**Palletizing robot arm for pails**

**Who needs it and why**
- Integrators who build packing cells for paint, food and chemical plants. They choose from our catalogue and want one arm that stacks closed pails all day.
- Lifting pails by hand injures people, and general-purpose robots cost more than this job needs.

**What it must do**
- Carry 110 kg, gripper included, at a reach of 2.4 m from its turning axis.
- Come on its own stand, with a gripper for pails of up to 35 kg, lifted by the flat lid (330 mm clear).
- Grip and set down at any height from 0.5 to 1.8 m above the floor, out to 1.9 m.
- Keep the pail level at all times.
- Swing at least 150° each way at 130°/s, and turn the pail at least 270° each way at 350°/s.
- Repeat a position within 0.5 mm.
- Drop nothing when power is cut. Staff must be able to free a trapped person at the robot.

**What it must fit**
- Tool flange ISO 9409-1-125-6-M10; customers will also fit wider grippers.
- Our separate control cabinet: 400 V three-phase, 4 kW on average.
- Plant air at 6 bar.
- Forklift tines up to 150 × 60 mm, set 1 m apart.

**Limits**
- At most 1,100 kg without stand and gripper.
- Indoor plants with dust, spills and hosing: IP67 for the whole robot.

**Business**
- 1,000 a year.
- Mid-priced: cost matters, but downtime costs the customer more.
- We assemble and machine in house. Outside firms do plastics, forgings, electronics, welding, extrusions, castings, gears, sheet metal and rubber, and we buy standard drives.

---

**What the load asks of the shoulder**

The worst static case is 110 kg far out. A pail only has to be swung, raised, moved out and turned, so four driven axes are enough if something else keeps it level. I start with arms of 945 and 1,025 mm, a shoulder 260 mm ahead of the turning axis and a flange 220 mm ahead of the wrist. With the elbow open to 155°, shoulder to wrist measures 1,923 mm, and 260 + 1,923 + 220 = 2,403 mm.

Where does the elbow's drive go? On the elbow it would add a motor and reducer of about 76 kg. Leaning 85° forward, the lower arm has a horizontal lever of 941 mm, so that drive alone costs the shoulder 76 × 9.81 × 0.941 = 700 N m. I put both drives on the shoulder axis, facing each other. The right one swings the lower arm. The left one turns a 380 mm crank, whose parallel rod pushes the upper arm's tail.

The lower arm's drive then lifts the payload, upper arm, wrist and upper linkage, about 235 kg at 0.941 m: 2,170 N m. The lower arm and the rods beside it, about 137 kg at half that lever, add 630. The total of 2,800 N m stands against 3,000 continuous. That is close, but if the estimated weights hold, it spares me a balancing cylinder with its seals and service. The upper arm's drive holds under 1,800 N m.

The parallel rod's lever shrinks as the arms fold or open. At 25° or 155° between them it is 380 × sin 25° = 161 mm, so the drive's 4,500 N m peak puts 28 kN in the rod. Its shank, about 48 × 44 mm, sees some 14 MPa. The controller keeps the arms between those two angles.

**Keeping the pail level**

A fifth motor at the wrist could do it, but it needs its own reducer, brake and inverter, and a fault would tip the pail. Two more parallelograms, joined by a triangular link at the elbow, do it with iron and bearings. Their short sides, about 287 mm, are set at angles that keep both linkages off dead centre; the worst lever, 92 mm, comes with the upper arm raised 20°. The gripper's centre stands 95 mm off the flange axis, so the payload can hang 315 mm ahead of the wrist: 340 N m, and about 90 more from the wrist itself. That is 4.7 kN in the upper rod. It bends the pins with about 39 MPa where they step down to 30 mm, little for 42CrMo4.

**Why it stands on a pedestal**

To grip at 1.8 m the wrist must be at 2,195 mm, because flange and gripper hang 395 mm below it. From the floor, the shoulder is at 742 mm and the wrist climbs at most 945 + 1,025 × sin 20° = 1,296 mm above it: 2,038 mm. An 800 mm pedestal brings both ends of the stack within reach at 1.9 m. It is a rolled 8 mm shell welded between a foot and a 40 mm top in S235. The four pads under the robot are milled after welding, which would otherwise pull them out of flat.

**Drives**

One 20 N m motor serves the three large axes, so there is one spare to stock. The shoulder reducers' ratio of 181 gives 3,620 N m before losses. Axis 1 turns through 154 to 1. At full reach I estimate 1,130 kg m² about it, so 5,500 N m peak gives 4.9 rad/s², or full speed in half a second. I use two-stage cycloidal reducers for their low play and shock capacity. Eighteen M12 screws of class 12.9 on a 165 mm circle hold the lower arm by friction: 18 × 70 kN × 0.15 × 0.0825 m = 15.6 kN m, against a 6 kN m peak.

Top speeds need 3,300 to 4,100 rpm, above the speed at which these motors give full torque. At 3,720 rpm, 5.5 kW leaves 14 N m. Fast lifts at full reach therefore draw on short-time overload.

Each motor has a spring-applied brake. At the shoulder, 32 × 181 = 5,790 N m holds twice the load. Four buttons on the connector box release one brake each. On the 24 V supply alone they would be useless when it is dead, so a 24 V battery in the box feeds them then. Its 3 Ah hold one 0.9 A brake open for about three hours. Its cells need no charger and are renewed every five years.

The wrist motor, 4.5 N m through 61 to 1, has far more torque than one pail needs. The reserve is for wider grippers.

**Iron arms, aluminium wrist**

The upper arm is a box of 125 × 136 mm with 9 mm walls where it is plain. Taken as uniform, it sags 0.3 mm under 155 kg. Even a solid aluminium bar in that outline would be less stiff: 22.1 × 70 against 10.1 × 170 (10⁶ mm⁴ × GPa). So the arms, crank, rods, link, frame and base are ductile iron. At 1,000 a year patterns pay, and sand cores give closed, curved sections that would take many plates and jigs to weld. I allow 1.5° of draft and usually 3 to 4 mm of stock on machined faces. The wrist housing is cast in A356 and heat-treated, since iron would weigh 2.6 times as much at the end of the arm.

Bearing pins, journals and shafts are turned and ground from 42CrMo4. Pinions are hobbed in 16MnCr5, hardened and ground. Caps, dampers and cable holders are moulded in NBR. Box and brackets are laser-cut and bent from galvanised sheet, which needs no tooling of its own.

**Gripper**

A 320 mm aluminium suction head hangs under a stainless ring. At 0.6 bar of vacuum, the 276 mm circle inside its foam seal pulls 3.6 kN. A 35 kg pail accelerated upward at 1 g needs 0.7 kN. Swung at 145°/s, 1.9 m out, it also pulls outward with 430 N, which only friction at the lid holds. The ejector's valve is open at rest, and current shuts it when no pail hangs; the other way round, a power cut would end the suction.

**Ten lines through the middle**

Axis 1 is hollow. Four motor cables, four resolver cables, a tool cable and an air hose rise through a guard tube of 84 mm bore at its top, where they are free to twist. Its motor stands 200 mm to one side and drives a centre gear round them. Rubber blocks hold the four lines that go on through the arms.

**Stops**

A 42 mm pin under the frame meets a lug on the base just past ±165°. Five rubber dampers cushion the ends of the arms' travel, but full drive torque flattens them, so they must be resized. Forced open to 166°, the arms meet iron on iron; only the controller prevents that. Before release they need a cushioned stop there that can catch the loaded arm at full speed. Its place and stroke have still to be worked out, from the energy of the load, the arms and the motors' rotors. A separate stop block is bolted to the base with its nose outside the pin's track, where it limits nothing.

**Assembly and service**

The axis 1 reducer goes under the frame, and the base under the reducer. Crank and lower arm are joined and hoisted between the cheeks; then the shoulder reducers, covers and motors enter from both sides. The upper arm, parallel rod, wrist and levelling linkage follow. The harness is pulled in last, together with its rubber holders. Motors come off without opening an arm, but take their brakes along, so the arm must be propped first. The wrist's oil drains through the turning disc once the gripper is off.

**Check against the brief**

- Payload 110 kg: not certain yet, at about 93% of the lower arm drive's continuous torque on estimated weights. The first arms must be weighed; if they are too heavy, a balancing cylinder is needed.
- Reach: met, 2,403 mm.
- Heights 0.5 to 1.8 m at 1.9 m: met at both ends; closer than about 0.9 m to the turning axis, the joints' ranges cut into them, and buyers must be asked whether they stack there.
- Level pail: met by the linkage, whose rods are as long as their arms.
- Angles: met by the joints, ±165° and ±300°; the life of the cables and hoses that twist with them is to be tested. Speeds: designed for 145 and 400°/s, to be tested.
- Repeatability: to be tested. The resolvers sit on the motors, so reducer play goes unseen. At 2.4 m, 0.7 arc minute uses up the 0.5 mm; the play must be agreed with the maker.
- Power cut: missed if the plant's air fails too. The brakes hold the arm, and the ejector gets its air without current, so the pail should stay up while that air lasts, which is to be tested; but the vacuum has no reservoir behind it. Before release, a non-return valve and a reservoir must hold the vacuum if the air fails too; for how long is to be tested. The blow-off must then enter on the head's side of that valve, or the pail won't come off. Still to be worked out are the reservoir's size, from the leak at the lid, and a blow-off line that lets no vacuum out while its valve rests. Freeing a person: not shown yet. The brakes can be released, also when the 24 V supply is dead, by the buttons' own battery; but a released arm sinks, so it must be slung first. Where to sling it, and what push moves it, has to be worked out and tried.
- Flange: met, six M10 on a 125 mm circle. Gripper: lifting is met by calculation, 3.6 kN of pull against 0.7, with a head 320 mm across; holding in the swing isn't shown until friction on wet and dusty lids is measured. Leaks at the lid are to be tested, and a rim more than 8 mm above the lid's flat would meet the ejector: buyers must tell us their rims, and higher ones need longer spacers.
- Forklift: met, the pockets are about 168 × 78 mm at their narrowest and 1 m apart; the floor cables run through one of them and must come out first.
- Mass: met by estimate, 925 kg against 1,100.
- Average power and air use: to be tested.
- IP67: missed. The joints have seals, still to be tested, but the connector box has no gaskets and only sheds drips and dust. The box and its cable entries must be made watertight before release, and will cost more. How to seal its corners, lid, plates and buttons, and the entry of the ten lines, has still to be worked out. Whether the motors, plugs and valve terminal we buy are IP67 is still to be checked.
- All-day work: the life of reducers and bearings has still to be calculated.
- Price: not costed; quotes must be obtained first.

The model still lacks the changes named here: the cushioned stop for the opening arms, the resized dampers, the non-return valve and reservoir with the blow-off on the head's side, and the watertight box and cable entries.

One casting risk remains: the base's tapped ribs are 28 mm thick on a thinner roof, so I will saw through one on the first casting.

design.py (build123d, millimetres) builds the pieces and their assembly, and ends with product, the parts list, where each made piece names the folder of its shop programs. Part 1 of 4:

FILE: design.py
"""Four-axis palletizing robot, 110 kg and 2.4 m, on a round pedestal, with a ring-shaped pail gripper."""

import math
from functools import cache
from typing import NamedTuple

from build123d import *


# ---------------------------------------------------------------- Skeleton. Pairs are (forward, up).
PEDESTAL_HEIGHT = 800
SHOULDER = (260, 742.5)
LOWER_ARM, UPPER_ARM, CRANK = 945, 1025, 380
REAR_LEVER, FRONT_LEVER = (-250, 140), (225, 180)  # the short sides of the two levelling parallelograms
FLANGE = (220, -251.5)
AXIS_2, AXIS_3 = -37.5, 27.5  # parked: lower arm from upright, upper arm down from level
RANGE_1, RANGE_2, RANGE_3, RANGE_4 = (-165, 165), (-40, 85), (-20, 120), (-300, 300)

# ---------------------------------------------------------------- Shop sizes
STOCK, DRAFT, LEAD_IN = 4, 1.5, 0.8
CLAMPING_FLAT = 1  # the depth of the flats by which the vises grip a rod's eye
PRESS, SLIP = 0.05, 0.04  # on the shaft's diameter, in H7 bores
OUTER_RING_PRESS, INNER_RING_PRESS, RUBBER_PRESS = 0.04, 0.02, 0.02  # P7 and m5; rubber, as a share of the diameter
O_RING, O_RING_GROOVE = 2.5, (2, 3.4)  # cord; depth and width, for a squeeze of 20%
PITCH = {3: 0.5, 4: 0.7, 5: 0.8, 6: 1, 8: 1.25, 10: 1.5, 12: 1.75, 16: 2, 20: 2.5, 24: 3}
CLEARANCE = {4: 4.5, 5: 5.5, 6: 6.6, 8: 9, 10: 11, 12: 13.5, 16: 17.5, 20: 22}


class Ring(NamedTuple):
    """A bearing, seal or lock nut, by its catalogue sizes."""

    bore: float
    outside: float
    width: float

    @property
    def seat(self):
        return self.outside - OUTER_RING_PRESS

    @property
    def journal(self):
        return self.bore + INNER_RING_PRESS


class Pattern(NamedTuple):
    """Screws on a circle."""

    circle: float
    count: int
    thread: int
    first: float = 0

    @property
    def spots(self):
        return [polar(self.circle / 2, self.first + 360 * k / self.count) for k in range(self.count)]


class Motor(NamedTuple):
    """An AC servo motor; z = 0 is its seat, and the shaft points to -z."""

    across: float
    length: float
    flange: float
    spigot: float
    screws: Pattern
    shaft: float
    shaft_length: float
    key: float
    key_length: float
    rotor: float
    bearing: Ring
    seal: Ring
    cover: float

    @property
    def gland(self):
        return 0.11 * self.across, self.length - 0.45 * self.cover

    @property
    def lead_hole(self):
        return 0.4 * self.across


class Reducer(NamedTuple):
    """A two-stage cycloidal reducer; z = 0 is its output face, and the input lies toward +z."""

    case: tuple  # outside of the case: (r, z) from the output side
    case_screws: Pattern
    seat: float  # height of the face by which the case is bolted
    spigot: float
    output_screws: Pattern
    bearing: Ring
    disc: float  # thickness
    pin_circle: float
    pins: int
    pin: float
    throw: float
    eccentric: float
    post: float
    bore: float
    module: float
    input_teeth: int
    spur_teeth: int

    @property
    def ratio(self):
        return 1 + self.pins * self.spur_teeth / self.input_teeth

    @property
    def pilot(self):
        """The bore that takes the case's input end."""
        return round(2 * self.case[-2][0])

    @property
    def cranks(self):
        return [polar(self.module * (self.input_teeth + self.spur_teeth) / 2, a) for a in (0, 120, 240)]

    @property
    def disc_levels(self):
        return [SEAL_LAND + self.bearing.width + DISC_GAP + k * (self.disc + DISC_GAP) for k in (0, 1)]

    @property
    def bearing_levels(self):
        return [SEAL_LAND, self.disc_levels[1] + self.disc + DISC_GAP]

    @property
    def length(self):
        return self.bearing_levels[1] + self.bearing.width + DISC_GAP

    @property
    def gear_level(self):
        return self.length + 3


class Seat(NamedTuple):
    """A machined face with its bore. The plane lies in the face and looks out of it."""

    plane: Plane
    face: float  # diameter that is faced
    steps: tuple = ()  # (diameter, depth), the widest first
    cored: float = 0  # diameter of the cast hole
    stock: float = STOCK


class Holes(NamedTuple):
    """Drilled holes; tapped ones give the thread and its depth."""

    plane: Plane
    spots: list
    d: float
    depth: float
    tapped: bool = False
    through: bool = False


def polar(radius, angle):
    return radius * math.cos(math.radians(angle)), radius * math.sin(math.radians(angle))


def corners(x, y):
    return [(x, y), (-x, y), (-x, -y), (x, -y)]


# ---------------------------------------------------------------- Drives
SEAL_LAND, DISC_GAP, SPIGOT_LENGTH, SPUR_WIDTH, BACKLASH = 14, 2, 5, 12, 0.12
MAIN_MOTOR = Motor(172, 245, 18, 130, Pattern(200, 4, 12, 45), 28, 45, 8, 22, 100, Ring(30, 62, 16), Ring(34, 52, 8), 68)
WRIST_MOTOR = Motor(110, 170, 12, 95, Pattern(130, 4, 8, 45), 16, 22, 5, 11, 60, Ring(20, 42, 12), Ring(22, 35, 7), 52)
BASE_REDUCER = Reducer(((184, 3), (187, 6), (187, 30), (200, 36), (200, 58), (180 - SLIP / 2, 58), (180 - SLIP / 2, 119), (179, 120)), Pattern(398, 16, 12, 11.25), 58,
                       160, Pattern(240, 12, 16, 15), Ring(290, 340, 22), 27, 330, 52, 10, 2, 44, 56, 110, 2, 69, 42)
SHOULDER_REDUCER = Reducer(((134, 5), (135, 6), (135, 70), (160 - SLIP / 2, 70), (160 - SLIP / 2, 100), (135, 100), (135, 111), (134, 112)), Pattern(294, 16, 10, 11.25), 70,
                           110, Pattern(165, 18, 12, 10), Ring(200, 246, 22), 23, 236, 40, 10, 2, 40, 44, 36, 1.25, 18, 81)
WRIST_REDUCER = Reducer(((92, 3), (95, 6), (95, 92), (75 - SLIP / 2, 92), (75 - SLIP / 2, 97), (74, 98)), Pattern(170, 8, 8, 22.5), 92,
                        100, Pattern(58, 6, 10, 30), Ring(116, 146, 14), 14, 140, 30, 7, 1.5, 22, 22, 28, 1.25, 18, 36)
CASE_LUG, CASE_LUG_LEVEL = (26, 26), 30  # axis 1 case: radial size and width; underside
WRIST_CASE_GRIP = 25
CENTRE_MODULE, CENTRE_TEETH, BASE_PINION_TEETH, CENTRE_LEVEL, CENTRE_WIDTH = 2.5, 132, 28, 144, 20
CENTRE_FOOT_BEARING = Ring(110, 140, 16)  # 61822, in the reducer's carrier; the centre gear stands on it
MOTOR_1_ANGLE = 124
MOTOR_1 = polar(CENTRE_MODULE * (CENTRE_TEETH + BASE_PINION_TEETH) / 2, MOTOR_1_ANGLE)
CENTRE_TUBE, CENTRE_TUBE_PRESS, CENTRE_SEAL = (100, 94, 26), 0.08, Ring(100, 120, 12)  # it keeps the oil from the harness: outside, bore, depth in the base

# ---------------------------------------------------------------- Pivots
ROD_BEARING, ROD_SEAL, ROD_NUT = Ring(30, 55, 17), Ring(40, 55, 6), Ring(30, 45, 7)  # 32006, KM6
HUB_BEARING, HUB_SEAL, HUB_NUT = Ring(40, 68, 19), Ring(50, 68, 7), Ring(35, 52, 8)  # 32008, KM7
ELBOW_BEARING, ELBOW_SEAL, ELBOW_NUT = Ring(55, 90, 23), Ring(72, 90, 7), Ring(75, 98, 13)  # 32011, KM15
FORK_BEARING, FORK_SEAL = Ring(40, 80, 23), Ring(50, 80, 8)  # 22208
CRANK_BEARING, CENTRE_BEARING, WRIST_SEAL = Ring(200, 250, 24), Ring(120, 150, 16), Ring(50, 60, 7)  # 61840, 61824
EYE, EYE_WIDTH, EYE_GAP, EYE_RIB = 96, 58, 2, 4
PIN_SHANK, PIN_SHANK_LENGTH, PIN_COLLAR = 35, 40, 9
PIN_WASHER, PIN_WASHER_SPIGOT, PIN_SCREW_SEAT, PIN_SCREW = (44, 4), (34.8, 14), (20, 6), (10, 35)  # behind a rod pin's boss: diameter and length of each
ROD_LEVELS = (PIN_COLLAR, PIN_COLLAR + ROD_BEARING.width + EYE_RIB)  # of the two bearings, from the face that carries the pin
LOWER_ROD_SIDE, UPPER_ROD_SIDE = 238, 122  # the faces that carry the rods' pins, right of the arm's plane
LINK_FRONT_SIDE = UPPER_ROD_SIDE + EYE_WIDTH + 2 * EYE_GAP
FORK_EYE, FORK_EYE_WIDTH, FORK_GAP, FORK_SIDE, FORK_PIN, FORK_FLANGE = 116, 60, 36, 70, 50, (60, 5)
ELBOW_BOSS, ELBOW_SIDE, ELBOW_GAP, ELBOW_FORK_SIDE, JOURNAL = 124, 90, 95, 135, 80
HUB, HUB_SIDES, HUB_LEVELS = 116, (152, 272), (161, 236)
WRIST_BOSS, WRIST_SIDE, WRIST_EAR, WRIST_EAR_SIDES, WRIST_LEVEL = 90, 46, 104, (50, 108), 66
CAP_WALL, CAP_SKIRT = 3, 6
ROD_CAP, HUB_CAP, ELBOW_CAP = 80, 98, (106, 24)

# ---------------------------------------------------------------- Pedestal and base. Corners are (u, v, radius); circles are (u, v, r).
PEDESTAL, PEDESTAL_WALL, PEDESTAL_TOP, PEDESTAL_PAD = 950, 8, (40, 420), 1  # top: thickness, opening
PEDESTAL_FOOT, ANCHORS, GUSSET = (1160, 780, 20), Pattern(1070, 8, 24, 22.5), (95, 90, 12)
CABLE_HOLE, CABLE_HOLE_DROP, CABLE_HOLE_ANGLE = 150, 325, 175
NECK_TOP, NECK_UNDERSIDE, RIM_LEVEL, FOOT_TOP, BASE_REAR, BASE_WALL, BASE_BORE = 240, 208, 12, 45, -400, 15, 94
BASE_PROFILE = [(0, RIM_LEVEL), (364, RIM_LEVEL), (346, 168, 16), (190, 180, 18), (187, NECK_TOP + STOCK), (0, NECK_TOP + STOCK)]
BASE_ROOM = [(0, -10), (351, -10), (332, 153, 12), (172, 165, 10), (168, NECK_UNDERSIDE - STOCK, 8), (0, NECK_UNDERSIDE - STOCK)]
FOOT = [(196, 196, 10), (360, 176, 16), (360, 360, 45), (176, 360, 16)]
FOOT_BOLTS, FOOT_HOLE, FOOT_UNDERSIDE, FOOT_FACE = 268, 28, (270, 290), (312, 184)  # faces: centre, diameter
FOOT_NOTCH = [(146, 480), (182, 238, 34), (238, 182, 34), (480, 146), (480, 480)]
FRONT_NOTCH = ((62, 326, 52), (200, 196, 92))  # rows: height, distance from the axis, half width
REAR_HUMP = [(BASE_REAR, -200, 14), (-170, -214, 14), (-170, 214, 14), (BASE_REAR, 200, 14)]
HUMP_TOP, TUNNEL = 185, (300, 110, 98)  # tunnel: width, height, level
RIB_ANGLES, RIB_CIRCLE, RIB, RIB_TOP = [way * (30 + 15 * k) for way in (1, -1) for k in range(7)], 562, (70, 28), 190
STOP_LUG, STOP_LUG_TOP = [(-310, -46, 10), (-254, -36, 10), (-254, 36, 10), (-310, 46, 10)], 280
STOP_CIRCLE, STOP_PIN, STOP_PIN_LENGTH, STOP_THREAD = 560, 42, 186, (24, 30)
STOP_SOCKET = (42.5, 64)  # the pin's full shank stands in the chin, so that a crash bends the pin and spares its thread: diameter, depth
STOP_BLOCK_RIBS = (-60, -75)  # the block is parked with its nose outside the stop pin's track
STOP_BLOCK, STOP_NOSE = (250, 346, 108, 30), (306, 88)  # inner and outer radius, width, foot; inner radius, height
DRAIN_LEVEL, DRAIN_FACE, DRAIN_RADIUS = 220, 188.8, 68
POCKET, POCKET_WALL, POCKET_AT = (200, 110, 88), 15, (327, 500, 97)  # length, height, width
TONGUE, POCKET_SCREWS = (56, 26, 255), (280, 326)  # width, thickness, inner end

# ---------------------------------------------------------------- Connector box
SHEET, BEND = 2, 2
BOX, BOX_FLOOR, BOX_FLANGE, BOX_FRONT_TOP = (190, 580, 190), 8, 26, 158  # the front wall is low, so that the brake can fold it
LID, LID_SCREWS = (220, 620, 20), (60, 276)
BOX_OPENING, BOX_SCREWS, EARTH_SCREW = (250, 84), ((175, 60), (175, 140)), (-175, 100)
PLATE, PLATE_AT, PLATE_LEVEL, PLATE_SCREWS, PLATE_WINDOW = (196, 146, 3), (-160, 170), 100, (88, 63), (160, 108)
PLUG_AT, PLUG_CUTOUT, PLUG_SCREWS, COUPLING_AT, COUPLING_HOLE = (34, 22), (66, 36), (41.5, 16), (-48, -34), 26  # size 10 B heavy-duty connector
BULKHEAD_LENGTH, BULKHEAD_NUT = 62, (25, 30, 6)  # thread, across flats, height
BUTTONS, BUTTON_HOLE, BUTTON_AT = [22 * (k - 1.5) for k in range(4)], 14, (5, 100)
BRAKE_BOARD, BRAKE_BOARD_SCREWS, STANDOFF, BOARD = (60, 112), (25, 30), 12, 1.6
MEASURING_BOARD, MEASURING_BOARD_SCREWS, MEASURING_BOARD_AT = (100, 120), (45, 55), (-490, -200)
BRAKE_SOCKETS, RESOLVER_SOCKETS, LINK_SOCKET, BATTERY_SOCKET = ((0, -46), (0, 46)), [(38, 22 * (k - 1.5)) for k in range(4)], (-20, -8), (-10, 50)
BATTERY, BATTERY_SCREWS, BATTERY_AT = (104, 70, 36), 43, (-490, 210)
BRAKE_BATTERY_AT, BRAKE_BATTERY_SOCKET = (-532, 90), (-18, -46)  # a pack of the same size, turned by 90 degrees, for the brake buttons

# ---------------------------------------------------------------- Frame
FRAME_SEAT, DECK_TOP, CHIN_LEVEL = NECK_TOP + BASE_REDUCER.seat, 442, 360
CHEEK_INSIDE, CHEEK_RELIEF, CHEEK_FACE, CHEEK_OUTSIDE, OUTPUT_SIDE, CHEEK_RING = 172, 198, 222, 230, 130, (336, 148)  # ring: diameter, inner face
COVER_GAP = 0.5  # over the cheek, so that a cover bears on its reducer alone
CASE_PLAY = 0.4  # in the frame's bores, so that a reducer lines up with the crank's or the centre gear's bearing before it is bolted
DRUM = [(0, FRAME_SEAT - STOCK), (227, FRAME_SEAT - STOCK), (229, 350, 10), (215, 360, 6), (216, DECK_TOP, 12), (0, DECK_TOP)]
CENTRE_BEARING_LEVEL = NECK_TOP + CENTRE_LEVEL + 12
GEAR_ROOM = [(0, 280), (176, 280), (176, 316), (186, 326), (186, 418, 8), (90, 418, 6), (89, CENTRE_BEARING_LEVEL), (71, CENTRE_BEARING_LEVEL), (71, 408), (0, 408)]
MOTOR_1_SEAT, BULGE, BULGE_LEVEL, PINION_ROOM = DECK_TOP + 2, 204, 364, (172, 378, 416)
CHEEK_TOP = 945  # flat on the right cheek, which the casting stands on for its first cut
CHEEK_FRONT = [(32, 436, 16), (380, 444, 24), (402, 640, 40), (428, 858, 44), (352, 992, -72)]  # circles
RIGHT_CHEEK = [*CHEEK_FRONT, (240, CHEEK_TOP - 100, 100), (SHOULDER[0] + REAR_LEVER[0], CHEEK_TOP - 56, 56), (-280, 590, -305)]
LEFT_CHEEK = [*CHEEK_FRONT, (222, CHEEK_TOP - 195, 195)]
CHEEK_RELIEFS = [[(88, 484, 22), (322, 484, 22), (330, 535, 18), (*SHOULDER, -186), (92, 600, 20)],
                 [(470, 672, 20), (540, 672, 20), (540, 1020, 20), (250, 1020, 20), (290, 958, 20), (*SHOULDER, -186)]]
LEDGE = [(56, 416, 6), (372, 416, 6), (372, 440, 6), (56, 440, 6)]  # stands out as far as the rod's anchor, so that the casting lies flat
CALIBRATION_LUG = [(296, 900, 6), (356, 880, 6), (368, 926, 6), (314, 946, 6)]
BUTTRESS, BUTTRESS_INSIDE, BUTTRESS_PARTING = [(354, 430, 10), (394, 430, 10), (426, 580, 10), (366, 580, 10)], 84, CHEEK_INSIDE + 10
HEEL_DAMPER_AT = (70, 115)  # on the back of the right buttress: inside its parting, over its foot
SHELF, SHELF_THICKNESS, SHELF_DAMPERS = (406, 452, 96, 190), 44, (429, 118)  # inside the left cheek, level with the shoulder, with a damper on each face: from, to, inside, outside
DECK, DECK_HALF = [(78, 420, 12), (394, 412, 12), (399, 454, 12), (78, 454, 12)], 200
DECK_HOLES = [(x, way * y) for x, y in ((340, 104), (268, 132)) for way in (1, -1)]  # they drain the deck, and take the fixture's bolts
DECK_POCKET = (240, 372, 64, 160, 430)  # under each side of the deck: from, to, inside, outside, ceiling
CHEEK_HOLES = [(70, 560), (404, 612), (24, 800)]  # the last on the right only; for the transport support and the fixture's bolts
CHIN, CHIN_HALF, CHIN_SLOT = [(190, CHIN_LEVEL - STOCK, 7), (360, CHIN_LEVEL - STOCK, 16), (390, 436, 7), (190, 436, 7)], 50, (292, 399, 124, 17)
CABLE_SLOT, LIFTING_EYE = (256, 488, 162, 62), (434, 866, 34)  # place, then size
GUARD_TUBE, GUARD_FLANGE, GUARD_SEAT, GUARD_SCREWS = (91, 3.5, 230), 152, DECK_TOP - 2, Pattern(134, 3, 6, 60)
DECK_FILLER, DRUM_PLUG = polar(140, 225), (228.5, 330)  # the plug in the drum empties the trough round the reducer: radius, level
COVER_SEAT, COVER_FLANGE, COVER_SCREW_SEAT, COVER_PAD, COVER_PLUG_LEVEL, COVER_PLUGS = 140, (350, 22), 275, 182, 84, Pattern(226, 2, 16, 90)
COVER_PROFILE = [(0, -STOCK), (175, -STOCK), (174, 25, 4), (136, 25), (133, 72, 12), (0, 76)]
COVER_ROOM = [(0, -8), (131, -8), (131, 9), (120, 9), (118, 58, 14), (66, 61, 4), (61, 90), (61, 150), (0, 150)]

# ---------------------------------------------------------------- Arms. Rows are (along, low, high, right, left, corner radius).
LOWER_ROWS = [(30, -96, 132, -124, 88, 26), (135, -34, 144, -122, 88, 26), (240, -18, 144, -106, 89, 26), (400, -18, 140, -92, 90, 26), (560, -18, 132, -93, 93, 26),
              (700, -24, 121, -107, 107, 24), (830, -42, 98, -125, 125, 20), (940, -56, 56, -129, 129, 16)]
LOWER_WALL, FOOT_DISC, RIGHT_LEG_INSIDE, LEFT_LEG = 14, 290, 90, (60, 94)
FOOT_ROOM_ROWS = [(130, -2, 120, -90, 70, 34), (240, -6, 138, -90, 86, 30)]  # less the wall: the hollow narrows toward the foot, so that the walls thicken into the legs without a step
FOOT_GAP = [(-200, -200, 40), (200, -200, 40), (210, 150, 40), (40, 165, 60), (-30, 220, 40), (-200, 220, 40)]
ELBOW_OPENING = [(-120, 800, 40), (180, 815, 40), (150, 1060, 40), (-120, 1060, 40)]
SCOOP, SCOOP_HALF = [(-4, 896, 56), (158, 612, 56), (320, 700, 56), (200, 980, 56)], 84
LOWER_WINDOWS = (24, 92, 435, 645, 18), (26, 90, 460, 620, 18)  # right and left; the left one is shorter, to leave the fixture's holes
LOWER_HOLES = [(x, z) for x in (42, 74) for z in (445, 635)]  # in the left wall, for the fixture's bolts; the first also takes a harness post
LOWER_OPENINGS = [(-90, 25, 660, 850, 54), (-90, 25, 465, 535, 32)]  # from, to, low, high, half width
DAMPER_PAD, DAMPER, DAMPER_SCREW = (-62, 340, 76, 110), (44, 34), 8  # face, level, length, width; diameter, height
OVERRUN = 1  # degrees from the end of a range to its damper
HEEL, HEEL_SIDES = [(79, -100), (69, -223, 8), (30, -226, 12), (-16, -110)], (-128, -88)  # on the right leg, as it stands about the shoulder when it meets its damper
UPPER_ROWS = [(-372, -30, 46, -64, 64, 16), (-310, 2, 70, -65, 65, 18), (-240, 8, 98, -67, 67, 22), (-150, -4, 156, -70, 70, 26), (-40, -42, 188, -72, 72, 26), (60, -34, 188, -72, 72, 26),
              (200, 18, 178, -71, 71, 26), (360, 36, 161, -68, 68, 26), (600, 17, 129, -62, 62, 24), (850, -14, 87, -54, 54, 22), (950, -29, 63, -46, 46, 20), (1020, -38, 40, -41, 41, 18)]
UPPER_WALL, TAIL_GAP = 9, [(-470, -90, 20), (-246, -90, 20), (-308, 30, 50), (-334, 110, 20), (-470, 110, 20)]
TIP_WALL = 13  # round the openings near the wrist
UPPER_WINDOWS = [(-250, 50, 54, 30, 10), (120, 110, 182, 48, -4), (640, 68, 122, 42, -8), (888, 31, 118, 38, -10)]  # place, length, height, slope
UPPER_OPENINGS = [(-215, -85, -80, 50, 44), (690, 840, 70, 170, 32), (915, 975, 25, 120, 24), (790, 895, -80, 25, 30)]
UPPER_HOLES, TAIL_PAD = [(272, 128), (272, 90), (738, 76), (738, 38)], (-298, -254, 60, 104, 24)
CRANK_HUB, CRANK_HUB_INSIDE, CRANK_SHOULDER, CRANK_ARM_SIDES = 256, 97, 212, (98, 132)
CRANK_LUG, CRANK_LUG_SIDES = [(100, 56), (184, 56, 6), (152, 108, 14), (30, 118)], (99, 129)  # as it meets the shelf's upper damper; its mirror image meets the lower one
CRANK_PLATE = [(-CRANK, 0, 57), (-196, -30, 42)]  # circles
CRANK_WEB = [(-206, -6, 16), (-212, -44, 22), (-178, -44, 20), (-178, -10, 16)]
CRANK_ARM = [(-204, -26, 44), (0, 0, 122), (-215, 165, -128)]  # circles
PARALLEL_ROWS = [(30, 0, 46, 24), (70, 0, 33, 23), (130, 0, 25, 22), (260, 0, 24, 22), (LOWER_ARM / 2, 0, 24, 22)]  # along, offset, half depth, half width
LOWER_ROD_ROWS = [(20, -4, 36, 19), (70, -24, 28, 18), (140, -50, 25, 17), (230, -62, 24, 17), (340, -62, 24, 17), (LOWER_ARM / 2, -62, 24, 17)]
UPPER_ROD_ROWS = [(20, 0, 38, 17), (60, 0, 29, 17), (120, 0, 23, 17), (260, 0, 22, 17), (UPPER_ARM / 2, 0, 22, 17)]
FLUTE = (16, 4)  # the groove along rod and link: width, depth
LINK_PLANE, LINK_HALF, LINK_BOSSES = 212, 19, (172, 244)
LINK = [(*REAR_LEVER, 24), (0, 0, 26), (*FRONT_LEVER, 24)]  # circles
LINK_WINDOW = [(-222, 124, 14), (-76, 54, 30), (46, 56, 18), (176, 159, 14)]

# ---------------------------------------------------------------- Wrist and tool; x and z from the wrist pivot
WRIST_OUTPUT, WRIST_MOTOR_SEAT = -222, -90
WRIST_SEAT = WRIST_OUTPUT + WRIST_REDUCER.seat
WRIST_PLATE = [(FLANGE[0], 0, 114), (130, 86, 22), (130, -86, 22)]  # circles
WRIST_WALL, WRIST_WALL_SIDES = [(0, 0, 44), (132, -108, 14), (254, -108, 14), (352, 6, -130)], (76, 102)  # circles, from the ear round the foot
WRIST_HORN, WRIST_LEVER, LEVER_BOSS = [(196, 22, 24), (92, 122, -94)], [(*FRONT_LEVER, 33), (70, 112, -84)], 88  # the tops of the left and the right wall
LEVER_INSIDE, LEVER_BOSS_INSIDE = 64, 63.5  # the right wall carries the levelling rod, and is the thicker
WRIST_MOTOR_FACE = (160, 120, 31.5)  # milled between the walls: length, width, corner radius
WRIST_BACK = [(106, -124, 6), (134, -124, 6), (104, -44, 8), (78, -54, 8)]
DISC, TOOL_SCREWS, TOOL_RECESS, TOOL_DOWEL = 160, Pattern(125, 6, 10, 30), (80, 14), 10  # ISO 9409-1-125-6-M10
WRIST_FILLER = (FLANGE[0] + WRIST_PLATE[0][2], (WRIST_SEAT + WRIST_MOTOR_SEAT) / 2)
WRIST_DRAIN_HOLE = 25  # in the turning disc, for the plug in the middle of the reducer's carrier
HOSE_BRACKET, HOSE_BRACKET_SCREWS, HOSE_BRACKET_PORTS = (176, 250, -6, 104, 76), ((194, 34), (198, 86)), ((154, 60), (154, 18))  # from, to, low, high, flange
VALVE_BRACKET, VALVE_BRACKET_SCREWS, BRACKET_SHEET = (130, 290, -72, 110, 84), ((150, -52), (205, -52)), 3
VALVES, VALVE_SCREWS = (190, 72, 112), ((150, 146), (270, 146))
RING, RING_HEIGHT, RING_OFFSET, RING_FLOOR, ADAPTER_LENGTH = 440, 92, 95, 10, 56
HEAD, HEAD_HEIGHT, HEAD_SPACER, HEAD_SCREWS, HEAD_LIP = 320, 36, (70, 42), Pattern(250, 3, 10), (276, 304, 12)
EJECTOR, EJECTOR_AT, EJECTOR_SCREWS, EJECTOR_PORTS = (44, 130, 70), -96, 50, (-28, 0, 28)

# ---------------------------------------------------------------- Harness holders
RISERS = {"motor 1": (-16, 24, 12), "resolver 1": (-27, 12, 7), "motor 2": (0, -28, 12), "resolver 2": (18, -22, 7), "motor 3": (12, 26, 12), "resolver 3": (-2, 29, 7),
          "motor 4": (10, 10, 9), "resolver 4": (22, -2, 7), "tool": (-4, -4, 11), "air": (-24, -12, 16)}  # in the guard tube: x, y, diameter
FAN_OUT, GROMMET, HARNESS_PLUG, CABLE_GRIP, SLIT = 3.5, (6, 3, 12), (94, 3, 16), 0.6, 2  # rim and plug: width or diameter, thickness, depth
ARM_LANES = {"motor 4": 21, "resolver 4": 10.5, "tool": -1, "air": -17}  # side by side in the arms
HARNESS_BLOCK, HARNESS_POST = (12, 18, 60, 20), (12, 100)  # rim, post to cables, width, thickness; thread, length
LOWER_POST, LOWER_BLOCK_SIDE, UPPER_POSTS = 90, 19, ((UPPER_HOLES[0], 69), (UPPER_HOLES[2], 57))  # a post's head lies so far left of the arm's plane


# ================================================================ Outlines and bodies
def side(y, way=-1, at=(0, 0)):
    """The plane at y through the point at = (x, z); it looks right (-1) or left (1)."""
    return Plane((at[0], y, at[1]), x_dir=(1, 0, 0), z_dir=(0, way, 0))


def level(z, way=1, at=(0, 0)):
    """The plane at z through the point at = (x, y); it looks up (1) or down (-1)."""
    return Plane((*at, z), x_dir=(1, 0, 0), z_dir=(0, 0, way))


def belt(circles):
    """The outline that runs anticlockwise round circles (u, v, r), like a belt; a negative r is a hollow."""
    normals = [math.atan2(b[1] - a[1], b[0] - a[0]) - math.acos((a[2] - b[2]) / math.dist(a[:2], b[:2])) for a, b in zip(circles, circles[1:] + circles[:1])]
    rim = lambda circle, angle: Vector(circle[0] + circle[2] * math.cos(angle), circle[1] + circle[2] * math.sin(angle))
    edges = []
    for k, circle in enumerate(circles):
        before, after = normals[k - 1], normals[k]
        if circle[2]:
            turn = (after - before) % math.tau - math.tau * (circle[2] < 0)
            edges.append(Edge.make_three_point_arc(rim(circle, before), rim(circle, before + turn / 2), rim(circle, after)))
        edges.append(Edge.make_line(rim(circle, after), rim(circles[(k + 1) % len(circles)], after)))
    return Face(Wire(edges))


def outline(points):
    """The outline through corners (u, v) or (u, v, radius)."""
    points = [p for k, p in enumerate(points) if p[:2] != points[k - 1][:2]]
    if sum(a[0] * b[1] - b[0] * a[1] for a, b in zip(points, points[1:] + points[:1])) < 0:
        points = points[::-1]
    circles = []
    for before, corner, after in zip(points[-1:] + points, points, points[1:] + points[:1]):
        centre, radius = Vector(corner[:2]), corner[2] if len(corner) > 2 else 0
        if radius:
            a, b = (Vector(before[:2]) - centre).normalized(), (Vector(after[:2]) - centre).normalized()
            centre += (a + b).normalized() * (radius / math.sin(math.radians(a.get_angle(b)) / 2))
            radius = math.copysign(radius, b.cross(a).Z)
        circles.append((centre.X, centre.Y, radius))
    return belt(circles)


def oblong(u0, u1, v0, v1, radius=0):
    return outline([(u0, v0, radius), (u1, v0, radius), (u1, v1, radius), (u0, v1, radius)])


def turned(profile, plane=Plane.XY):
    """A profile of corners (r, z) revolved about the plane's axis."""
    with BuildPart() as body:
        revolve(Plane(plane.origin, plane.x_dir, -plane.y_dir) * outline(profile), Axis(plane.origin, plane.z_dir))
    return body.part


def drawn(shape, plane, ahead, behind=0, edge=0, draft=DRAFT):
    """An outline drawn out of its parting plane, to one side or both, with draft and rounded edges."""
    with BuildPart() as body:
        extrude(plane * shape, ahead, taper=draft)
        if behind:
            add(Solid.extrude_taper(plane * shape, plane.z_dir * behind, draft).mirror(plane))
        if edge:
            ends = body.faces().filter_by(plane).sort_by(Axis(plane.origin, plane.z_dir))
            fillet([*ends[-1].edges(), *(ends[0].edges() if behind else [])], edge)
    return body.part


def slab(shape, y0, y1, edge=0, parting=None):
    """A side outline (x, z), cast from y0 to y1."""
    parting = (y0 + y1) / 2 if parting is None else parting
    return drawn(shape, side(parting), parting - y0, y1 - parting, edge)


def boss(diameter, at, y0, y1, edge=5, parting=None):
    """A round boss across the arm's plane, cast from y0 to y1."""
    parting = (y0 + y1) / 2 if parting is None else parting
    ends = [diameter / 2 - abs(y - parting) * math.tan(math.radians(DRAFT)) for y in (y0, y1)]
    return turned([(0, y0), (ends[0], y0, edge), (diameter / 2, parting), (ends[1], y1, edge), (0, y1)], side(0, 1, at))


def window(shape, plane, half):
    """An opening through a wall, drafted from both faces toward the parting plane; shape is its outline at the faces."""
    with BuildPart() as opening:
        extrude(plane.offset(-half) * shape, half, taper=DRAFT)
        mirror(about=plane)
    return opening.part


def slot(u, v, length, height, slope=0):
    ends = polar((length - height) / 2, slope)
    return belt([(u - ends[0], v - ends[1], height / 2), (u + ends[0], v + ends[1], height / 2)])


def blend(body, radius):
    """Rounds the edges where the last solid met the part."""
    fillet(body.edges(Select.NEW), radius)


def limb(rows, axis, wall=0, crown=3):
    """A link lofted along "x" or "z" through rows. It is widest at its parting, y = 0; with wall, the room inside it."""
    with BuildPart() as body:
        sections = []
        for along, low, high, right, left, radius in rows:
            low, high, right, left, radius = low + wall, high - wall, right + wall, left - wall, max(radius - wall, 6)
            lean = lambda y: abs(y) * math.tan(math.radians(crown))
            shape = outline([(low, 0), (low + lean(right), right, radius), (high - lean(right), right, radius), (high, 0), (high - lean(left), left, radius), (low + lean(left), left, radius)])
            sections.append((level(along) if axis == "z" else Plane((along, 0, 0), x_dir=(0, 0, 1), z_dir=(-1, 0, 0))) * shape)
        loft(sections)
    return body.part


def bar(rows, length, axis):
    """A rod's shank: rows (along, offset, half depth, half width), mirrored about the middle."""
    rows = rows + [(length - row[0], *row[1:]) for row in rows[-2::-1]]
    return limb([(along, offset - depth, offset + depth, -width, width, 9) for along, offset, depth, width in rows], axis)


def pin(diameter, plane, low, high):
    return Solid.make_cylinder(diameter / 2, high - low, plane.offset(low))


def sealed(pilot, depth):
    """The steps of a pilot bore with an O-ring's recess in its mouth."""
    return (pilot + 2 * O_RING_GROOVE[1], O_RING_GROOVE[0]), (pilot, depth)


def tap_drill(thread):
    return round((thread - PITCH[thread]) * 10 - 0.01) / 10 if thread != 8 else 6.8


def machined(features):
    """What the cutters take from a casting."""
    cuts = []
    for feature in features:
        if isinstance(feature, Seat):
            if feature.face:
                cuts.append(pin(feature.face, feature.plane, 0, feature.stock + 1))
            if feature.steps:
                mouth, top = feature.steps[0][0] / 2, 0
                profile = [(0, 1), (mouth + LEAD_IN + 1, 1), (mouth, -LEAD_IN)]
                for k, (diameter, depth) in enumerate(feature.steps):
                    profile += [(diameter / 2, -top), (diameter / 2, -depth)][k == 0:]
                    top = depth
                cuts.append(turned([*profile, (0, -top)], feature.plane))
        else:
            radius, depth = feature.d / 2, feature.depth
            profile = [(0, 2), (radius, 2), (radius, -depth), (0, -depth)]
            if feature.tapped and not feature.through:
                core, floor = tap_drill(feature.d) / 2, -depth - 3 * PITCH[feature.d]
                profile[-1:] = [(core, -depth), (core, floor), (0, floor - core * math.tan(math.radians(20)))]
            hole = turned(profile)
            cuts += [feature.plane.location * Pos(spot) * hole for spot in feature.spots]
    return cuts


def cut(solids):
    """Takes solids from the part that is being built; those that overlap each other go one by one."""
    batch = []
    for solid in [*solids, None]:
        if batch and (solid is None or any(solid.bounding_box(optimal=False).overlaps(other.bounding_box(optimal=False)) for other in batch)):
            add(batch, mode=Mode.SUBTRACT)
            batch = []
        batch.append(solid)


# ================================================================ Base
def quarters(solid):
    return [Rot(0, 0, angle) * solid for angle in (0, 90, 180, 270)]


def foot_notch(wall=0):
    """The recess over a foot; with wall."""
    top = RIB_TOP + 10
    return drawn(outline([(u - wall, v - wall, *r) for u, v, *r in FOOT_NOTCH]), level(top, -1), top + 20 if wall else top - FOOT_TOP + 2, edge=8, draft=5)


def front_notch(wall=0):
    """The recess that leads to the drain plug."""
    rows = [(z - wall, distance - wall, half + wall) for z, distance, half in FRONT_NOTCH]
    with BuildPart() as notch:
        loft([level(z) * oblong(distance, 420, -half, half, 12) for z, distance, half in rows])
    return notch.part


@cache
def base_skin():
    rib = drawn(oblong(-RIB[0] / 2, RIB[0] / 2, -RIB[1] / 2, RIB[1] / 2, 8), level(160, at=(RIB_CIRCLE / 2, 0)), RIB_TOP + STOCK - 160)
    with BuildPart() as hump:  # its back stands upright, for the connector box
        loft([level(z) * outline([(x, y - math.copysign(lean, y), r) for x, y, r in REAR_HUMP]) for z, lean in ((RIM_LEVEL, 0), (HUMP_TOP, 5))], ruled=True)
        fillet(hump.faces().sort_by(Axis.Z)[-1].edges(), 10)
    with BuildPart() as skin:
        add(turned(BASE_PROFILE))
        add([Rot(0, 0, angle) * rib for angle in RIB_ANGLES])
        add([*quarters(foot_notch()), front_notch()], mode=Mode.SUBTRACT)
        add(hump.part)
        add(drawn(outline(STOP_LUG), level(HUMP_TOP - 4), STOP_LUG_TOP - HUMP_TOP + 4, edge=6))
        blend(skin, 8)
        add(quarters(drawn(outline(FOOT), level(RIM_LEVEL), FOOT_TOP + STOCK - RIM_LEVEL, RIM_LEVEL + STOCK, edge=3)))
    return skin.part


@cache
def base_rooms():
    """The bell under the neck, and the cable tunnel to the connector box."""
    width, height, middle = TUNNEL
    with BuildPart() as room:
        add(turned(BASE_ROOM))
        add([*quarters(foot_notch(BASE_WALL)), front_notch(BASE_WALL)], mode=Mode.SUBTRACT)
        extrude(Plane.YZ.offset(BASE_REAR - 6) * oblong(-width / 2, width / 2, middle - height / 2, middle + height / 2, 24), 220)
    return [room.part]


BOX_SPOTS = [(way * y, z) for y, z in BOX_SCREWS for way in (1, -1)]
BASE_CUTS = {
    "neck": Seat(level(NECK_TOP), 380, ((BASE_REDUCER.spigot, SPIGOT_LENGTH + O_RING_GROOVE[0]), CENTRE_TUBE[::2], (BASE_BORE, NECK_TOP - NECK_UNDERSIDE + STOCK + 1)), BASE_BORE - 2 * STOCK),
    "screw seat": Seat(level(NECK_UNDERSIDE, -1), 290),
    "reducer holes": Holes(level(NECK_TOP), BASE_REDUCER.output_screws.spots, CLEARANCE[16], NECK_TOP - NECK_UNDERSIDE + 1, through=True),
    **{f"foot {k}": Seat(level(0, -1, at), FOOT_UNDERSIDE[1]) for k, at in enumerate(corners(FOOT_UNDERSIDE[0], FOOT_UNDERSIDE[0]))},
    **{f"bolt seat {k}": Seat(level(FOOT_TOP, at=at), FOOT_FACE[1]) for k, at in enumerate(corners(FOOT_FACE[0], FOOT_FACE[0]))},
    "bolt holes": Holes(level(FOOT_TOP), corners(FOOT_BOLTS, FOOT_BOLTS), FOOT_HOLE, FOOT_TOP + 1, through=True),
    "pocket threads": Holes(level(FOOT_TOP), [spot for y in POCKET_SCREWS for spot in corners(POCKET_AT[0], y)], 16, FOOT_TOP + 1, True, True),
    **{f"rib {angle}": Seat(level(RIB_TOP, at=polar(RIB_CIRCLE / 2, angle)), 80) for angle in RIB_ANGLES},
    "rib threads": Holes(level(RIB_TOP), [polar(RIB_CIRCLE / 2, angle) for angle in RIB_ANGLES if angle % 90 != 45], 12, 42, True, True),
    "box threads": Holes(Plane((BASE_REAR, 0, 0), (0, 1, 0), (-1, 0, 0)), [(y, -z) for y, z in (*BOX_SPOTS, EARTH_SCREW)], 8, 18, True),
    "drain thread": Holes(Plane.YZ.offset(DRAIN_FACE), [(0, DRAIN_LEVEL)], 12, 16, True),
    "drain": Holes(Plane.YZ.offset(DRAIN_FACE), [(0, DRAIN_LEVEL)], 10, DRAIN_FACE - DRAIN_RADIUS + 6),
    "drain riser": Holes(level(NECK_TOP), [(DRAIN_RADIUS, 0)], 8, NECK_TOP - DRAIN_LEVEL),
}


def make_base():
    with BuildPart() as base:
        add(base_skin())
        cut(base_rooms())
        cut(machined(BASE_CUTS.values()))
    return base.part


POCKET_PLANE = Plane.YZ  # the pocket is drawn in its place, right of the base, but for x


@cache
def pocket_skin():
    (length, height, width), (_, y, z) = POCKET, POCKET_AT
    u0, u1, v0, v1, top = -y - length / 2, -y + length / 2, z - height / 2, z + height / 2, FOOT_TOP + TONGUE[1] + 2
    with BuildPart() as skin:
        add(drawn(oblong(u0, u1, v0, v1, 24), POCKET_PLANE, width / 2, width / 2, edge=4))
        tongue = [(u1 - 8, FOOT_TOP - 2), (-TONGUE[2], FOOT_TOP - 2, 5), (-TONGUE[2], top, 8), (u1 + 36, top, 24), (u1 - 8, top + 44)]
        add(drawn(outline(tongue), POCKET_PLANE, TONGUE[0] / 2, TONGUE[0] / 2))
        add(window(oblong(u0 + POCKET_WALL, u1 - POCKET_WALL, v0 + POCKET_WALL, v1 - POCKET_WALL, 12), POCKET_PLANE, width / 2 + 1), mode=Mode.SUBTRACT)
    return skin.part


POCKET_CUTS = {
    "seat": Seat(level(FOOT_TOP, -1, (0, -310)), 130),
    "spot faces": Holes(level(FOOT_TOP + TONGUE[1] + 2), [(0, -y) for y in POCKET_SCREWS], 34, 2),
    "holes": Holes(level(FOOT_TOP + TONGUE[1]), [(0, -y) for y in POCKET_SCREWS], CLEARANCE[16], TONGUE[1] + 1, through=True),
}


def make_forklift_pocket():
    with BuildPart() as pocket:
        add(pocket_skin())
        cut(machined(POCKET_CUTS.values()))
    return pocket.part


# ================================================================ Frame
ANCHOR = (SHOULDER[0] + REAR_LEVER[0], SHOULDER[1] + REAR_LEVER[1])
MOTOR_1_PLANE = Plane((*MOTOR_1, MOTOR_1_SEAT), polar(1, MOTOR_1_ANGLE), (0, 0, 1))


def square(size, radius):
    return oblong(-size / 2, size / 2, -size / 2, size / 2, radius)


def cheek(circles):
    """A cheek, drawn on the left, with the ring round its reducer and the pad under the cover."""
    with BuildPart() as body:
        add(slab(belt(circles), CHEEK_INSIDE, CHEEK_FACE, 10, CHEEK_INSIDE + 14))
        add([slab(belt(relief), 120, CHEEK_RELIEF, 10) for relief in CHEEK_RELIEFS], mode=Mode.SUBTRACT)
        add(boss(CHEEK_RING[0], SHOULDER, CHEEK_RING[1], CHEEK_RELIEF + 6, 6, CHEEK_INSIDE + 14))
        blend(body, 5)
        add(turned([(0, CHEEK_FACE - 4), (COVER_FLANGE[0] / 2 + 8, CHEEK_FACE - 4), (COVER_FLANGE[0] / 2, CHEEK_OUTSIDE + STOCK), (0, CHEEK_OUTSIDE + STOCK)], side(0, 1, SHOULDER)))
        add(slab(outline(LEDGE), CHEEK_INSIDE + 4, LOWER_ROD_SIDE, 4, CHEEK_INSIDE + 14))
    return body.part


@cache
def frame_skin():
    with BuildPart() as skin:
        add(turned(DRUM))
        add(drawn(square(BULGE, 34), MOTOR_1_PLANE.offset(-40), 40 + STOCK, MOTOR_1_SEAT - 40 - BULGE_LEVEL, edge=6))
        add(slab(outline(DECK), -DECK_HALF, DECK_HALF, 5))
        add(slab(outline(CHIN), -CHIN_HALF, CHIN_HALF, 5))
        add([cheek(LEFT_CHEEK), cheek(RIGHT_CHEEK).mirror(Plane.XZ)])
        buttress = slab(outline(BUTTRESS), BUTTRESS_INSIDE, CHEEK_RELIEF + 8, 6, BUTTRESS_PARTING)
        add([buttress, buttress.mirror(Plane.XZ)])
        add(drawn(oblong(*SHELF, 6), level(SHOULDER[1]), SHELF_THICKNESS / 2, SHELF_THICKNESS / 2, edge=3))
        add(slab(outline(CALIBRATION_LUG), -CHEEK_FACE + 6, -CHEEK_INSIDE - 4, 3, -CHEEK_INSIDE - 14))
        add(boss(EYE, ANCHOR, -LOWER_ROD_SIDE - STOCK, -CHEEK_RELIEF, 3, -CHEEK_RELIEF - 10))
    return skin.part


@cache
def frame_rooms():
    """The gear room with the pinion's bay, the deck's pockets, the cable slots and the slot in the chin."""
    size, floor, ceiling = PINION_ROOM
    with BuildPart() as gears:
        add(turned(GEAR_ROOM))
        add(drawn(square(size, 26), MOTOR_1_PLANE.offset(floor + 10 - MOTOR_1_SEAT), ceiling - floor - 10, 10, edge=5))
    reach = CHEEK_OUTSIDE + 10
    with BuildPart() as openings:
        extrude(side(reach) * slot(*CABLE_SLOT), reach - CHEEK_INSIDE + 2)
        mirror(about=Plane.XZ)
        extrude(side(0) * slot(*CHIN_SLOT), CHIN_HALF + 5, both=True)
    start, end, inside, outside, ceiling = DECK_POCKET
    pocket = drawn(oblong(start, end, inside, outside, 16), level(ceiling - 24), 24, edge=8)
    return [gears.part, pocket, pocket.mirror(Plane.XZ), *openings.solids()]


CASE_SEAT_DEPTH = CHEEK_OUTSIDE - OUTPUT_SIDE - SHOULDER_REDUCER.seat
DAMPER_LEVEL, DAMPER_SEAT = 577, (396, -BUTTRESS_INSIDE - 24)
BUTTRESS_LEAN = math.degrees(math.atan2(BUTTRESS[-1][0] - BUTTRESS[0][0], BUTTRESS[-1][1] - BUTTRESS[0][1]))
HEEL_DAMPER = Plane(Pos(BUTTRESS[0][0], -BUTTRESS_PARTING, BUTTRESS[0][1]) * Rot(0, BUTTRESS_LEAN, -DRAFT) * Pos(0, *HEEL_DAMPER_AT) * Rot(0, -90, 0))
SHELF_FACES = [level(SHOULDER[1] + way * SHELF_THICKNESS / 2, way, SHELF_DAMPERS) for way in (1, -1)]
DRUM_PLUG_PLANE = Plane((-DRUM_PLUG[0], 0, DRUM_PLUG[1]), (0, 1, 0), (-1, 0, 0))
FRAME_CUTS = {
    "reducer seat": Seat(level(FRAME_SEAT, -1), 460, sealed(BASE_REDUCER.pilot + CASE_PLAY, 24), BASE_REDUCER.pilot - 2 * STOCK),
    "bearing seat": Seat(level(CENTRE_BEARING_LEVEL + 3, -1), 182, ((CENTRE_BEARING.outside, CENTRE_BEARING.width - 3), (CENTRE_BEARING.outside - 10, CENTRE_BEARING.width - 1)), 142, 3),  # H7, the outer ring slides in
    "reducer threads": Holes(level(FRAME_SEAT, -1), BASE_REDUCER.case_screws.spots, 12, 26, True),
    "stop seat": Holes(level(CHIN_LEVEL - STOCK, -1), [(STOP_CIRCLE / 2, 0)], STOP_SOCKET[0], STOCK + STOP_SOCKET[1]),
    "stop thread": Holes(level(CHIN_LEVEL + STOP_SOCKET[1], -1), [(STOP_CIRCLE / 2, 0)], STOP_THREAD[0], 32, True, True),
    "deck holes": Holes(level(DECK[2][1]), DECK_HOLES, 9, DECK[2][1] - DECK[1][1], through=True),
    "motor seat": Seat(MOTOR_1_PLANE, 238, ((MAIN_MOTOR.spigot, MOTOR_1_SEAT - PINION_ROOM[2] + 3),), MAIN_MOTOR.spigot - 2 * STOCK),
    "motor threads": Holes(MOTOR_1_PLANE, MAIN_MOTOR.screws.spots, 12, MOTOR_1_SEAT - PINION_ROOM[2] + 3, True, True),
    "tube seat": Seat(level(GUARD_SEAT), GUARD_FLANGE + 2, ((CENTRE_SEAL.seat, CENTRE_SEAL.width), (CENTRE_TUBE[0] + 3, 34)), CENTRE_TUBE[0] - 2 * STOCK, 2),
    "tube threads": Holes(level(GUARD_SEAT), GUARD_SCREWS.spots, 6, 14, True),
    "filler seat": Holes(level(DECK_TOP), [DECK_FILLER], 25, DECK_TOP - GUARD_SEAT),
    "filler thread": Holes(level(GUARD_SEAT), [DECK_FILLER], 12, 23, True, True),
    "drum thread": Holes(DRUM_PLUG_PLANE, [(0, 0)], 12, 16, True),
    "drum oil way": Holes(DRUM_PLUG_PLANE, [(0, 0)], 8, 44, through=True),
    "damper seat": Seat(level(DAMPER_LEVEL, at=DAMPER_SEAT), DAMPER[0] + 4, stock=5),
    "damper thread": Holes(level(DAMPER_LEVEL), [DAMPER_SEAT], DAMPER_SCREW, 18, True),
    "heel damper thread": Holes(HEEL_DAMPER, [(0, 0)], DAMPER_SCREW, 18, True),
    "shelf thread": Holes(SHELF_FACES[0], [(0, 0)], DAMPER_SCREW, SHELF_THICKNESS + 1, True, True),
    **{f"{name} seat": Seat(side(way * (CHEEK_OUTSIDE - COVER_GAP), way, SHOULDER), COVER_FLANGE[0] + 12, ((320 + CASE_PLAY, CASE_SEAT_DEPTH - COVER_GAP), (274, CHEEK_OUTSIDE - CHEEK_RING[1] + 1)), 266, STOCK + COVER_GAP)
       for name, way in (("right", -1), ("left", 1))},
    **{f"{name} threads": Holes(side(way * (CHEEK_OUTSIDE - CASE_SEAT_DEPTH), way, SHOULDER), SHOULDER_REDUCER.case_screws.spots, 10, 22, True) for name, way in (("right", -1), ("left", 1))},
    **{f"{name} support threads": Holes(side(way * CHEEK_FACE, way), [(u, -way * v) for u, v in spots], 12, CHEEK_FACE - CHEEK_INSIDE + 1, True, True)
       for name, way, spots in (("right", -1, CHEEK_HOLES), ("left", 1, CHEEK_HOLES[:2]))},
    **{f"{name} lifting eye": Holes(side(way * CHEEK_FACE, way), [(LIFTING_EYE[0], -way * LIFTING_EYE[1])], LIFTING_EYE[2], CHEEK_FACE - CHEEK_RELIEF + 1, through=True) for name, way in (("right", -1), ("left", 1))},
    "anchor": Seat(side(-LOWER_ROD_SIDE, -1, ANCHOR), EYE + 4, ((PIN_SHANK, LOWER_ROD_SIDE - CHEEK_INSIDE + 1),), PIN_SHANK - 2 * STOCK),
}


def make_frame():
    with BuildPart() as frame:
        add(frame_skin())
        cut(frame_rooms())
        cut(machined(FRAME_CUTS.values()))
    return frame.part


@cache
def cover_skin():
    with BuildPart() as skin:
        add(turned(COVER_PROFILE))
        add(drawn(square(COVER_PAD, 22), level(60), COVER_SEAT + STOCK - 60))
        blend(skin, 5)
        add([turned([(0, 50), (19, 50), (18, COVER_PLUG_LEVEL + 2), (0, COVER_PLUG_LEVEL + 2)], level(0, at=at)) for at in COVER_PLUGS.spots])
    return skin.part


def cover_rooms():
    return [turned(COVER_ROOM)]


COVER_CUTS = {
    "reducer seat": Seat(level(0, -1), COVER_FLANGE[0] + 4, sealed(SHOULDER_REDUCER.pilot, 13), SHOULDER_REDUCER.pilot - 2 * STOCK),
    "holes": Holes(level(COVER_FLANGE[1]), SHOULDER_REDUCER.case_screws.spots, CLEARANCE[10], COVER_FLANGE[1] + 1, through=True),
    "motor seat": Seat(level(COVER_SEAT), 250, ((MAIN_MOTOR.spigot, 10),), MAIN_MOTOR.spigot - 2 * STOCK),
    "motor threads": Holes(level(COVER_SEAT), MAIN_MOTOR.screws.spots, 12, 26, True),
    "plug seats": Holes(level(COVER_PLUG_LEVEL + 2), COVER_PLUGS.spots, 25, 2),
    "plug threads": Holes(level(COVER_PLUG_LEVEL), COVER_PLUGS.spots, 12, 16, True),
    "oil ways": Holes(level(COVER_PLUG_LEVEL), COVER_PLUGS.spots, 8, 44, through=True),
}

def make_shoulder_cover():
    with BuildPart() as cover:
        add(cover_skin())
        cut([*cover_rooms(), turned([(COVER_SCREW_SEAT / 2, COVER_FLANGE[1]), (COVER_FLANGE[0], COVER_FLANGE[1]), (COVER_FLANGE[0], COVER_SEAT), (COVER_SCREW_SEAT / 2, COVER_SEAT)])])
        cut(machined(COVER_CUTS.values()))
    return cover.part


# ================================================================ Lower arm: upright, its origin on the shoulder axis
ELBOW = (0, LOWER_ARM)


def opening(u0, u1, v0, v1, half):
    """A cored opening in a link's back, top or underside."""
    radius = min(half, (u1 - u0) / 2, (v1 - v0) / 2) * 0.8
    return slab(oblong(u0, u1, v0, v1, radius + 2), -half, half, radius)


def stop_lug(points, angle, sides, parting):
    """A lug on a hub of the shoulder, which meets its damper when the axis stands at angle."""
    return Rot(0, -angle, 0) * slab(outline(points), *sides, 5, parting)


@cache
def lower_arm_skin():
    face, middle, length, width = DAMPER_PAD
    with BuildPart() as skin:
        add(limb(LOWER_ROWS, "z"))
        for way, sizes in zip((1, -1), LOWER_WINDOWS):
            extrude(side(0) * oblong(*sizes), way * OUTPUT_SIDE, mode=Mode.SUBTRACT)
            fillet([edge for edge in skin.edges(Select.NEW) if abs(edge.center().Y) > LEFT_LEG[0]], 7)
        add(boss(FOOT_DISC, (0, 0), -OUTPUT_SIDE - STOCK, LEFT_LEG[1] + STOCK, 5, 0))
        add(stop_lug(HEEL, RANGE_2[0] - OVERRUN, HEEL_SIDES, -RIGHT_LEG_INSIDE - STOCK))
        add(boss(ELBOW_BOSS + 8, ELBOW, -ELBOW_FORK_SIDE - STOCK, ELBOW_FORK_SIDE + STOCK, 5))
        add(slab(oblong(face, -8, middle - length / 2, middle + length / 2, 8), -width / 2 - 25, width / 2 + 25, 6))
    return skin.part


@cache
def lower_arm_rooms():
    """The hollow, the gaps of foot and fork, the scoop that clears the upper arm, and the cable openings."""
    scoop = lambda wall: slab(outline([(u - wall * 1.1, v, r + wall) for u, v, r in SCOOP]), -SCOOP_HALF - wall, SCOOP_HALF + wall, 52 + wall)
    with BuildPart() as hollow:
        add(limb([*FOOT_ROOM_ROWS, *LOWER_ROWS[3:-2], (776, -34, 108, -112, 112, 22)], "z", LOWER_WALL))
        add(scoop(LOWER_WALL), mode=Mode.SUBTRACT)
    return [hollow.part, slab(outline(FOOT_GAP), -RIGHT_LEG_INSIDE + STOCK, LEFT_LEG[0], 24, 0), slab(outline(ELBOW_OPENING), -ELBOW_GAP, ELBOW_GAP, 30), scoop(0),
            *[opening(*sizes) for sizes in LOWER_OPENINGS]]


CRANK_DAMPER = Plane((Vector(DAMPER_PAD[0], 0, DAMPER_PAD[1]) + Vector(polar((FORK_GAP + FORK_SIDE) / 2, DRAFT - 90))), (0, 0, 1), (*polar(1, DRAFT - 180), 0))
LOWER_ARM_CUTS = {
    "reducer seat": Seat(side(-OUTPUT_SIDE), FOOT_DISC + 4, ((SHOULDER_REDUCER.spigot, OUTPUT_SIDE - RIGHT_LEG_INSIDE + STOCK + 1),), SHOULDER_REDUCER.spigot - 2 * STOCK, STOCK - 0.5),
    "screw seat": Seat(side(-RIGHT_LEG_INSIDE, 1), 190),
    "holes": Holes(side(-OUTPUT_SIDE), SHOULDER_REDUCER.output_screws.spots, CLEARANCE[12], OUTPUT_SIDE - RIGHT_LEG_INSIDE + 1, through=True),
    "bearing seat": Seat(side(LEFT_LEG[1], 1), FOOT_DISC + 4, ((CRANK_BEARING.seat, CRANK_BEARING.width), (CRANK_BEARING.outside - 12, LEFT_LEG[1] - LEFT_LEG[0] + 1)), 230),
    **{f"{name} journal": Seat(side(way * ELBOW_FORK_SIDE, way, ELBOW), ELBOW_BOSS + 10, ((JOURNAL, ELBOW_FORK_SIDE - ELBOW_GAP + 1),), JOURNAL - 2 * STOCK) for name, way in (("right", -1), ("left", 1))},
    "fixture holes": Holes(side(100, 1), [(x, -z) for x, z in LOWER_HOLES], 9, 28, through=True),
    "post thread": Holes(side(92, 1, LOWER_HOLES[0]), [(0, 0)], HARNESS_POST[0], 18, True, True),
    "damper thread": Holes(CRANK_DAMPER, [(0, 0)], DAMPER_SCREW, 18, True),
}


def make_lower_arm():
    with BuildPart() as arm:
        add(lower_arm_skin())
        cut(lower_arm_rooms())
        cut(machined(LOWER_ARM_CUTS.values()))
    return arm.part


# ================================================================ Upper arm: level, its origin on the elbow axis
TAIL, TIP = (-CRANK, 0), (UPPER_ARM, 0)


def fork_seats(at):
    """The line-bored ears that take the parallel rod's pin."""
    through = (FORK_PIN, FORK_SIDE - FORK_GAP + 1)
    return {"right ear": Seat(side(-FORK_SIDE, -1, at), FORK_EYE + 4, ((FORK_FLANGE[0] + 1, FORK_FLANGE[1]), through), FORK_PIN - 2 * STOCK, 3),
            "left ear": Seat(side(FORK_SIDE, 1, at), FORK_EYE + 4, (through,), FORK_PIN - 2 * STOCK, 3)}


@cache
def upper_arm_skin():
    with BuildPart() as skin:
        add(limb(UPPER_ROWS, "x"))
        extrude([side(0) * slot(*sizes) for sizes in UPPER_WINDOWS], ELBOW_SIDE, both=True, mode=Mode.SUBTRACT)
        blend(skin, 4)
        add(boss(FORK_EYE + 2, TAIL, -FORK_SIDE - 3, FORK_SIDE + 3, 6))
        add(boss(ELBOW_BOSS + 2, (0, 0), -ELBOW_SIDE - STOCK, ELBOW_SIDE + STOCK))
        add(boss(WRIST_BOSS, TIP, -WRIST_SIDE - 3, WRIST_SIDE + 3))
        add(slab(oblong(*TAIL_PAD[:4], 6), -TAIL_PAD[4], TAIL_PAD[4], 4))
    return skin.part


@cache
def upper_arm_rooms():
    """The hollow, the tail's fork and the cable openings."""
    more = TIP_WALL - UPPER_WALL
    tip = [(along, low + more, high - more, right + more, left - more, radius - more) for along, low, high, right, left, radius in (*UPPER_ROWS[-3:-1], (980, -33, 54, -44, 44, 19))]
    with BuildPart() as hollow:
        add(limb([(-282, 5, 80, -66, 66, 20), *UPPER_ROWS[2:-3], *tip], "x", UPPER_WALL))
        add(pin(ELBOW_BOSS - 12, side(0), -ELBOW_SIDE, ELBOW_SIDE), mode=Mode.SUBTRACT)
    return [hollow.part, slab(outline(TAIL_GAP), -FORK_GAP, FORK_GAP, 6), *[opening(*sizes) for sizes in UPPER_OPENINGS]]


ELBOW_DEPTH = ELBOW_BEARING.width + ELBOW_SEAL.width
UPPER_ARM_CUTS = {
    **fork_seats(TAIL),
    "right elbow": Seat(side(-ELBOW_SIDE), ELBOW_BOSS + 4, ((ELBOW_BEARING.seat, ELBOW_DEPTH),), 76),
    "left elbow": Seat(side(ELBOW_SIDE, 1), ELBOW_BOSS + 4, ((ELBOW_BEARING.seat, ELBOW_DEPTH),), 76),
    "right tip": Seat(side(-WRIST_SIDE, -1, TIP), WRIST_BOSS + 2, ((WRIST_SEAL.bore, 2 * WRIST_SIDE + 4),), WRIST_SEAL.bore - 2 * STOCK, 3),
    "left tip": Seat(side(WRIST_SIDE, 1, TIP), WRIST_BOSS + 2, stock=3),
    "right threads": Holes(side(-72), UPPER_HOLES, 12, 30, True, True),
    "left threads": Holes(side(72, 1), [(u, -v) for u, v in UPPER_HOLES], 12, 30, True, True),
}


def make_upper_arm():
    with BuildPart() as arm:
        add(upper_arm_skin())
        cut(upper_arm_rooms())
        cut([pin(UPPER_ARM_CUTS["left elbow"].cored, side(0), -ELBOW_SIDE, ELBOW_SIDE), *machined(UPPER_ARM_CUTS.values())])
    return arm.part


# ================================================================ Crank: it points back from the shoulder axis
CRANK_JOURNAL_END = LEFT_LEG[1] - CRANK_BEARING.width
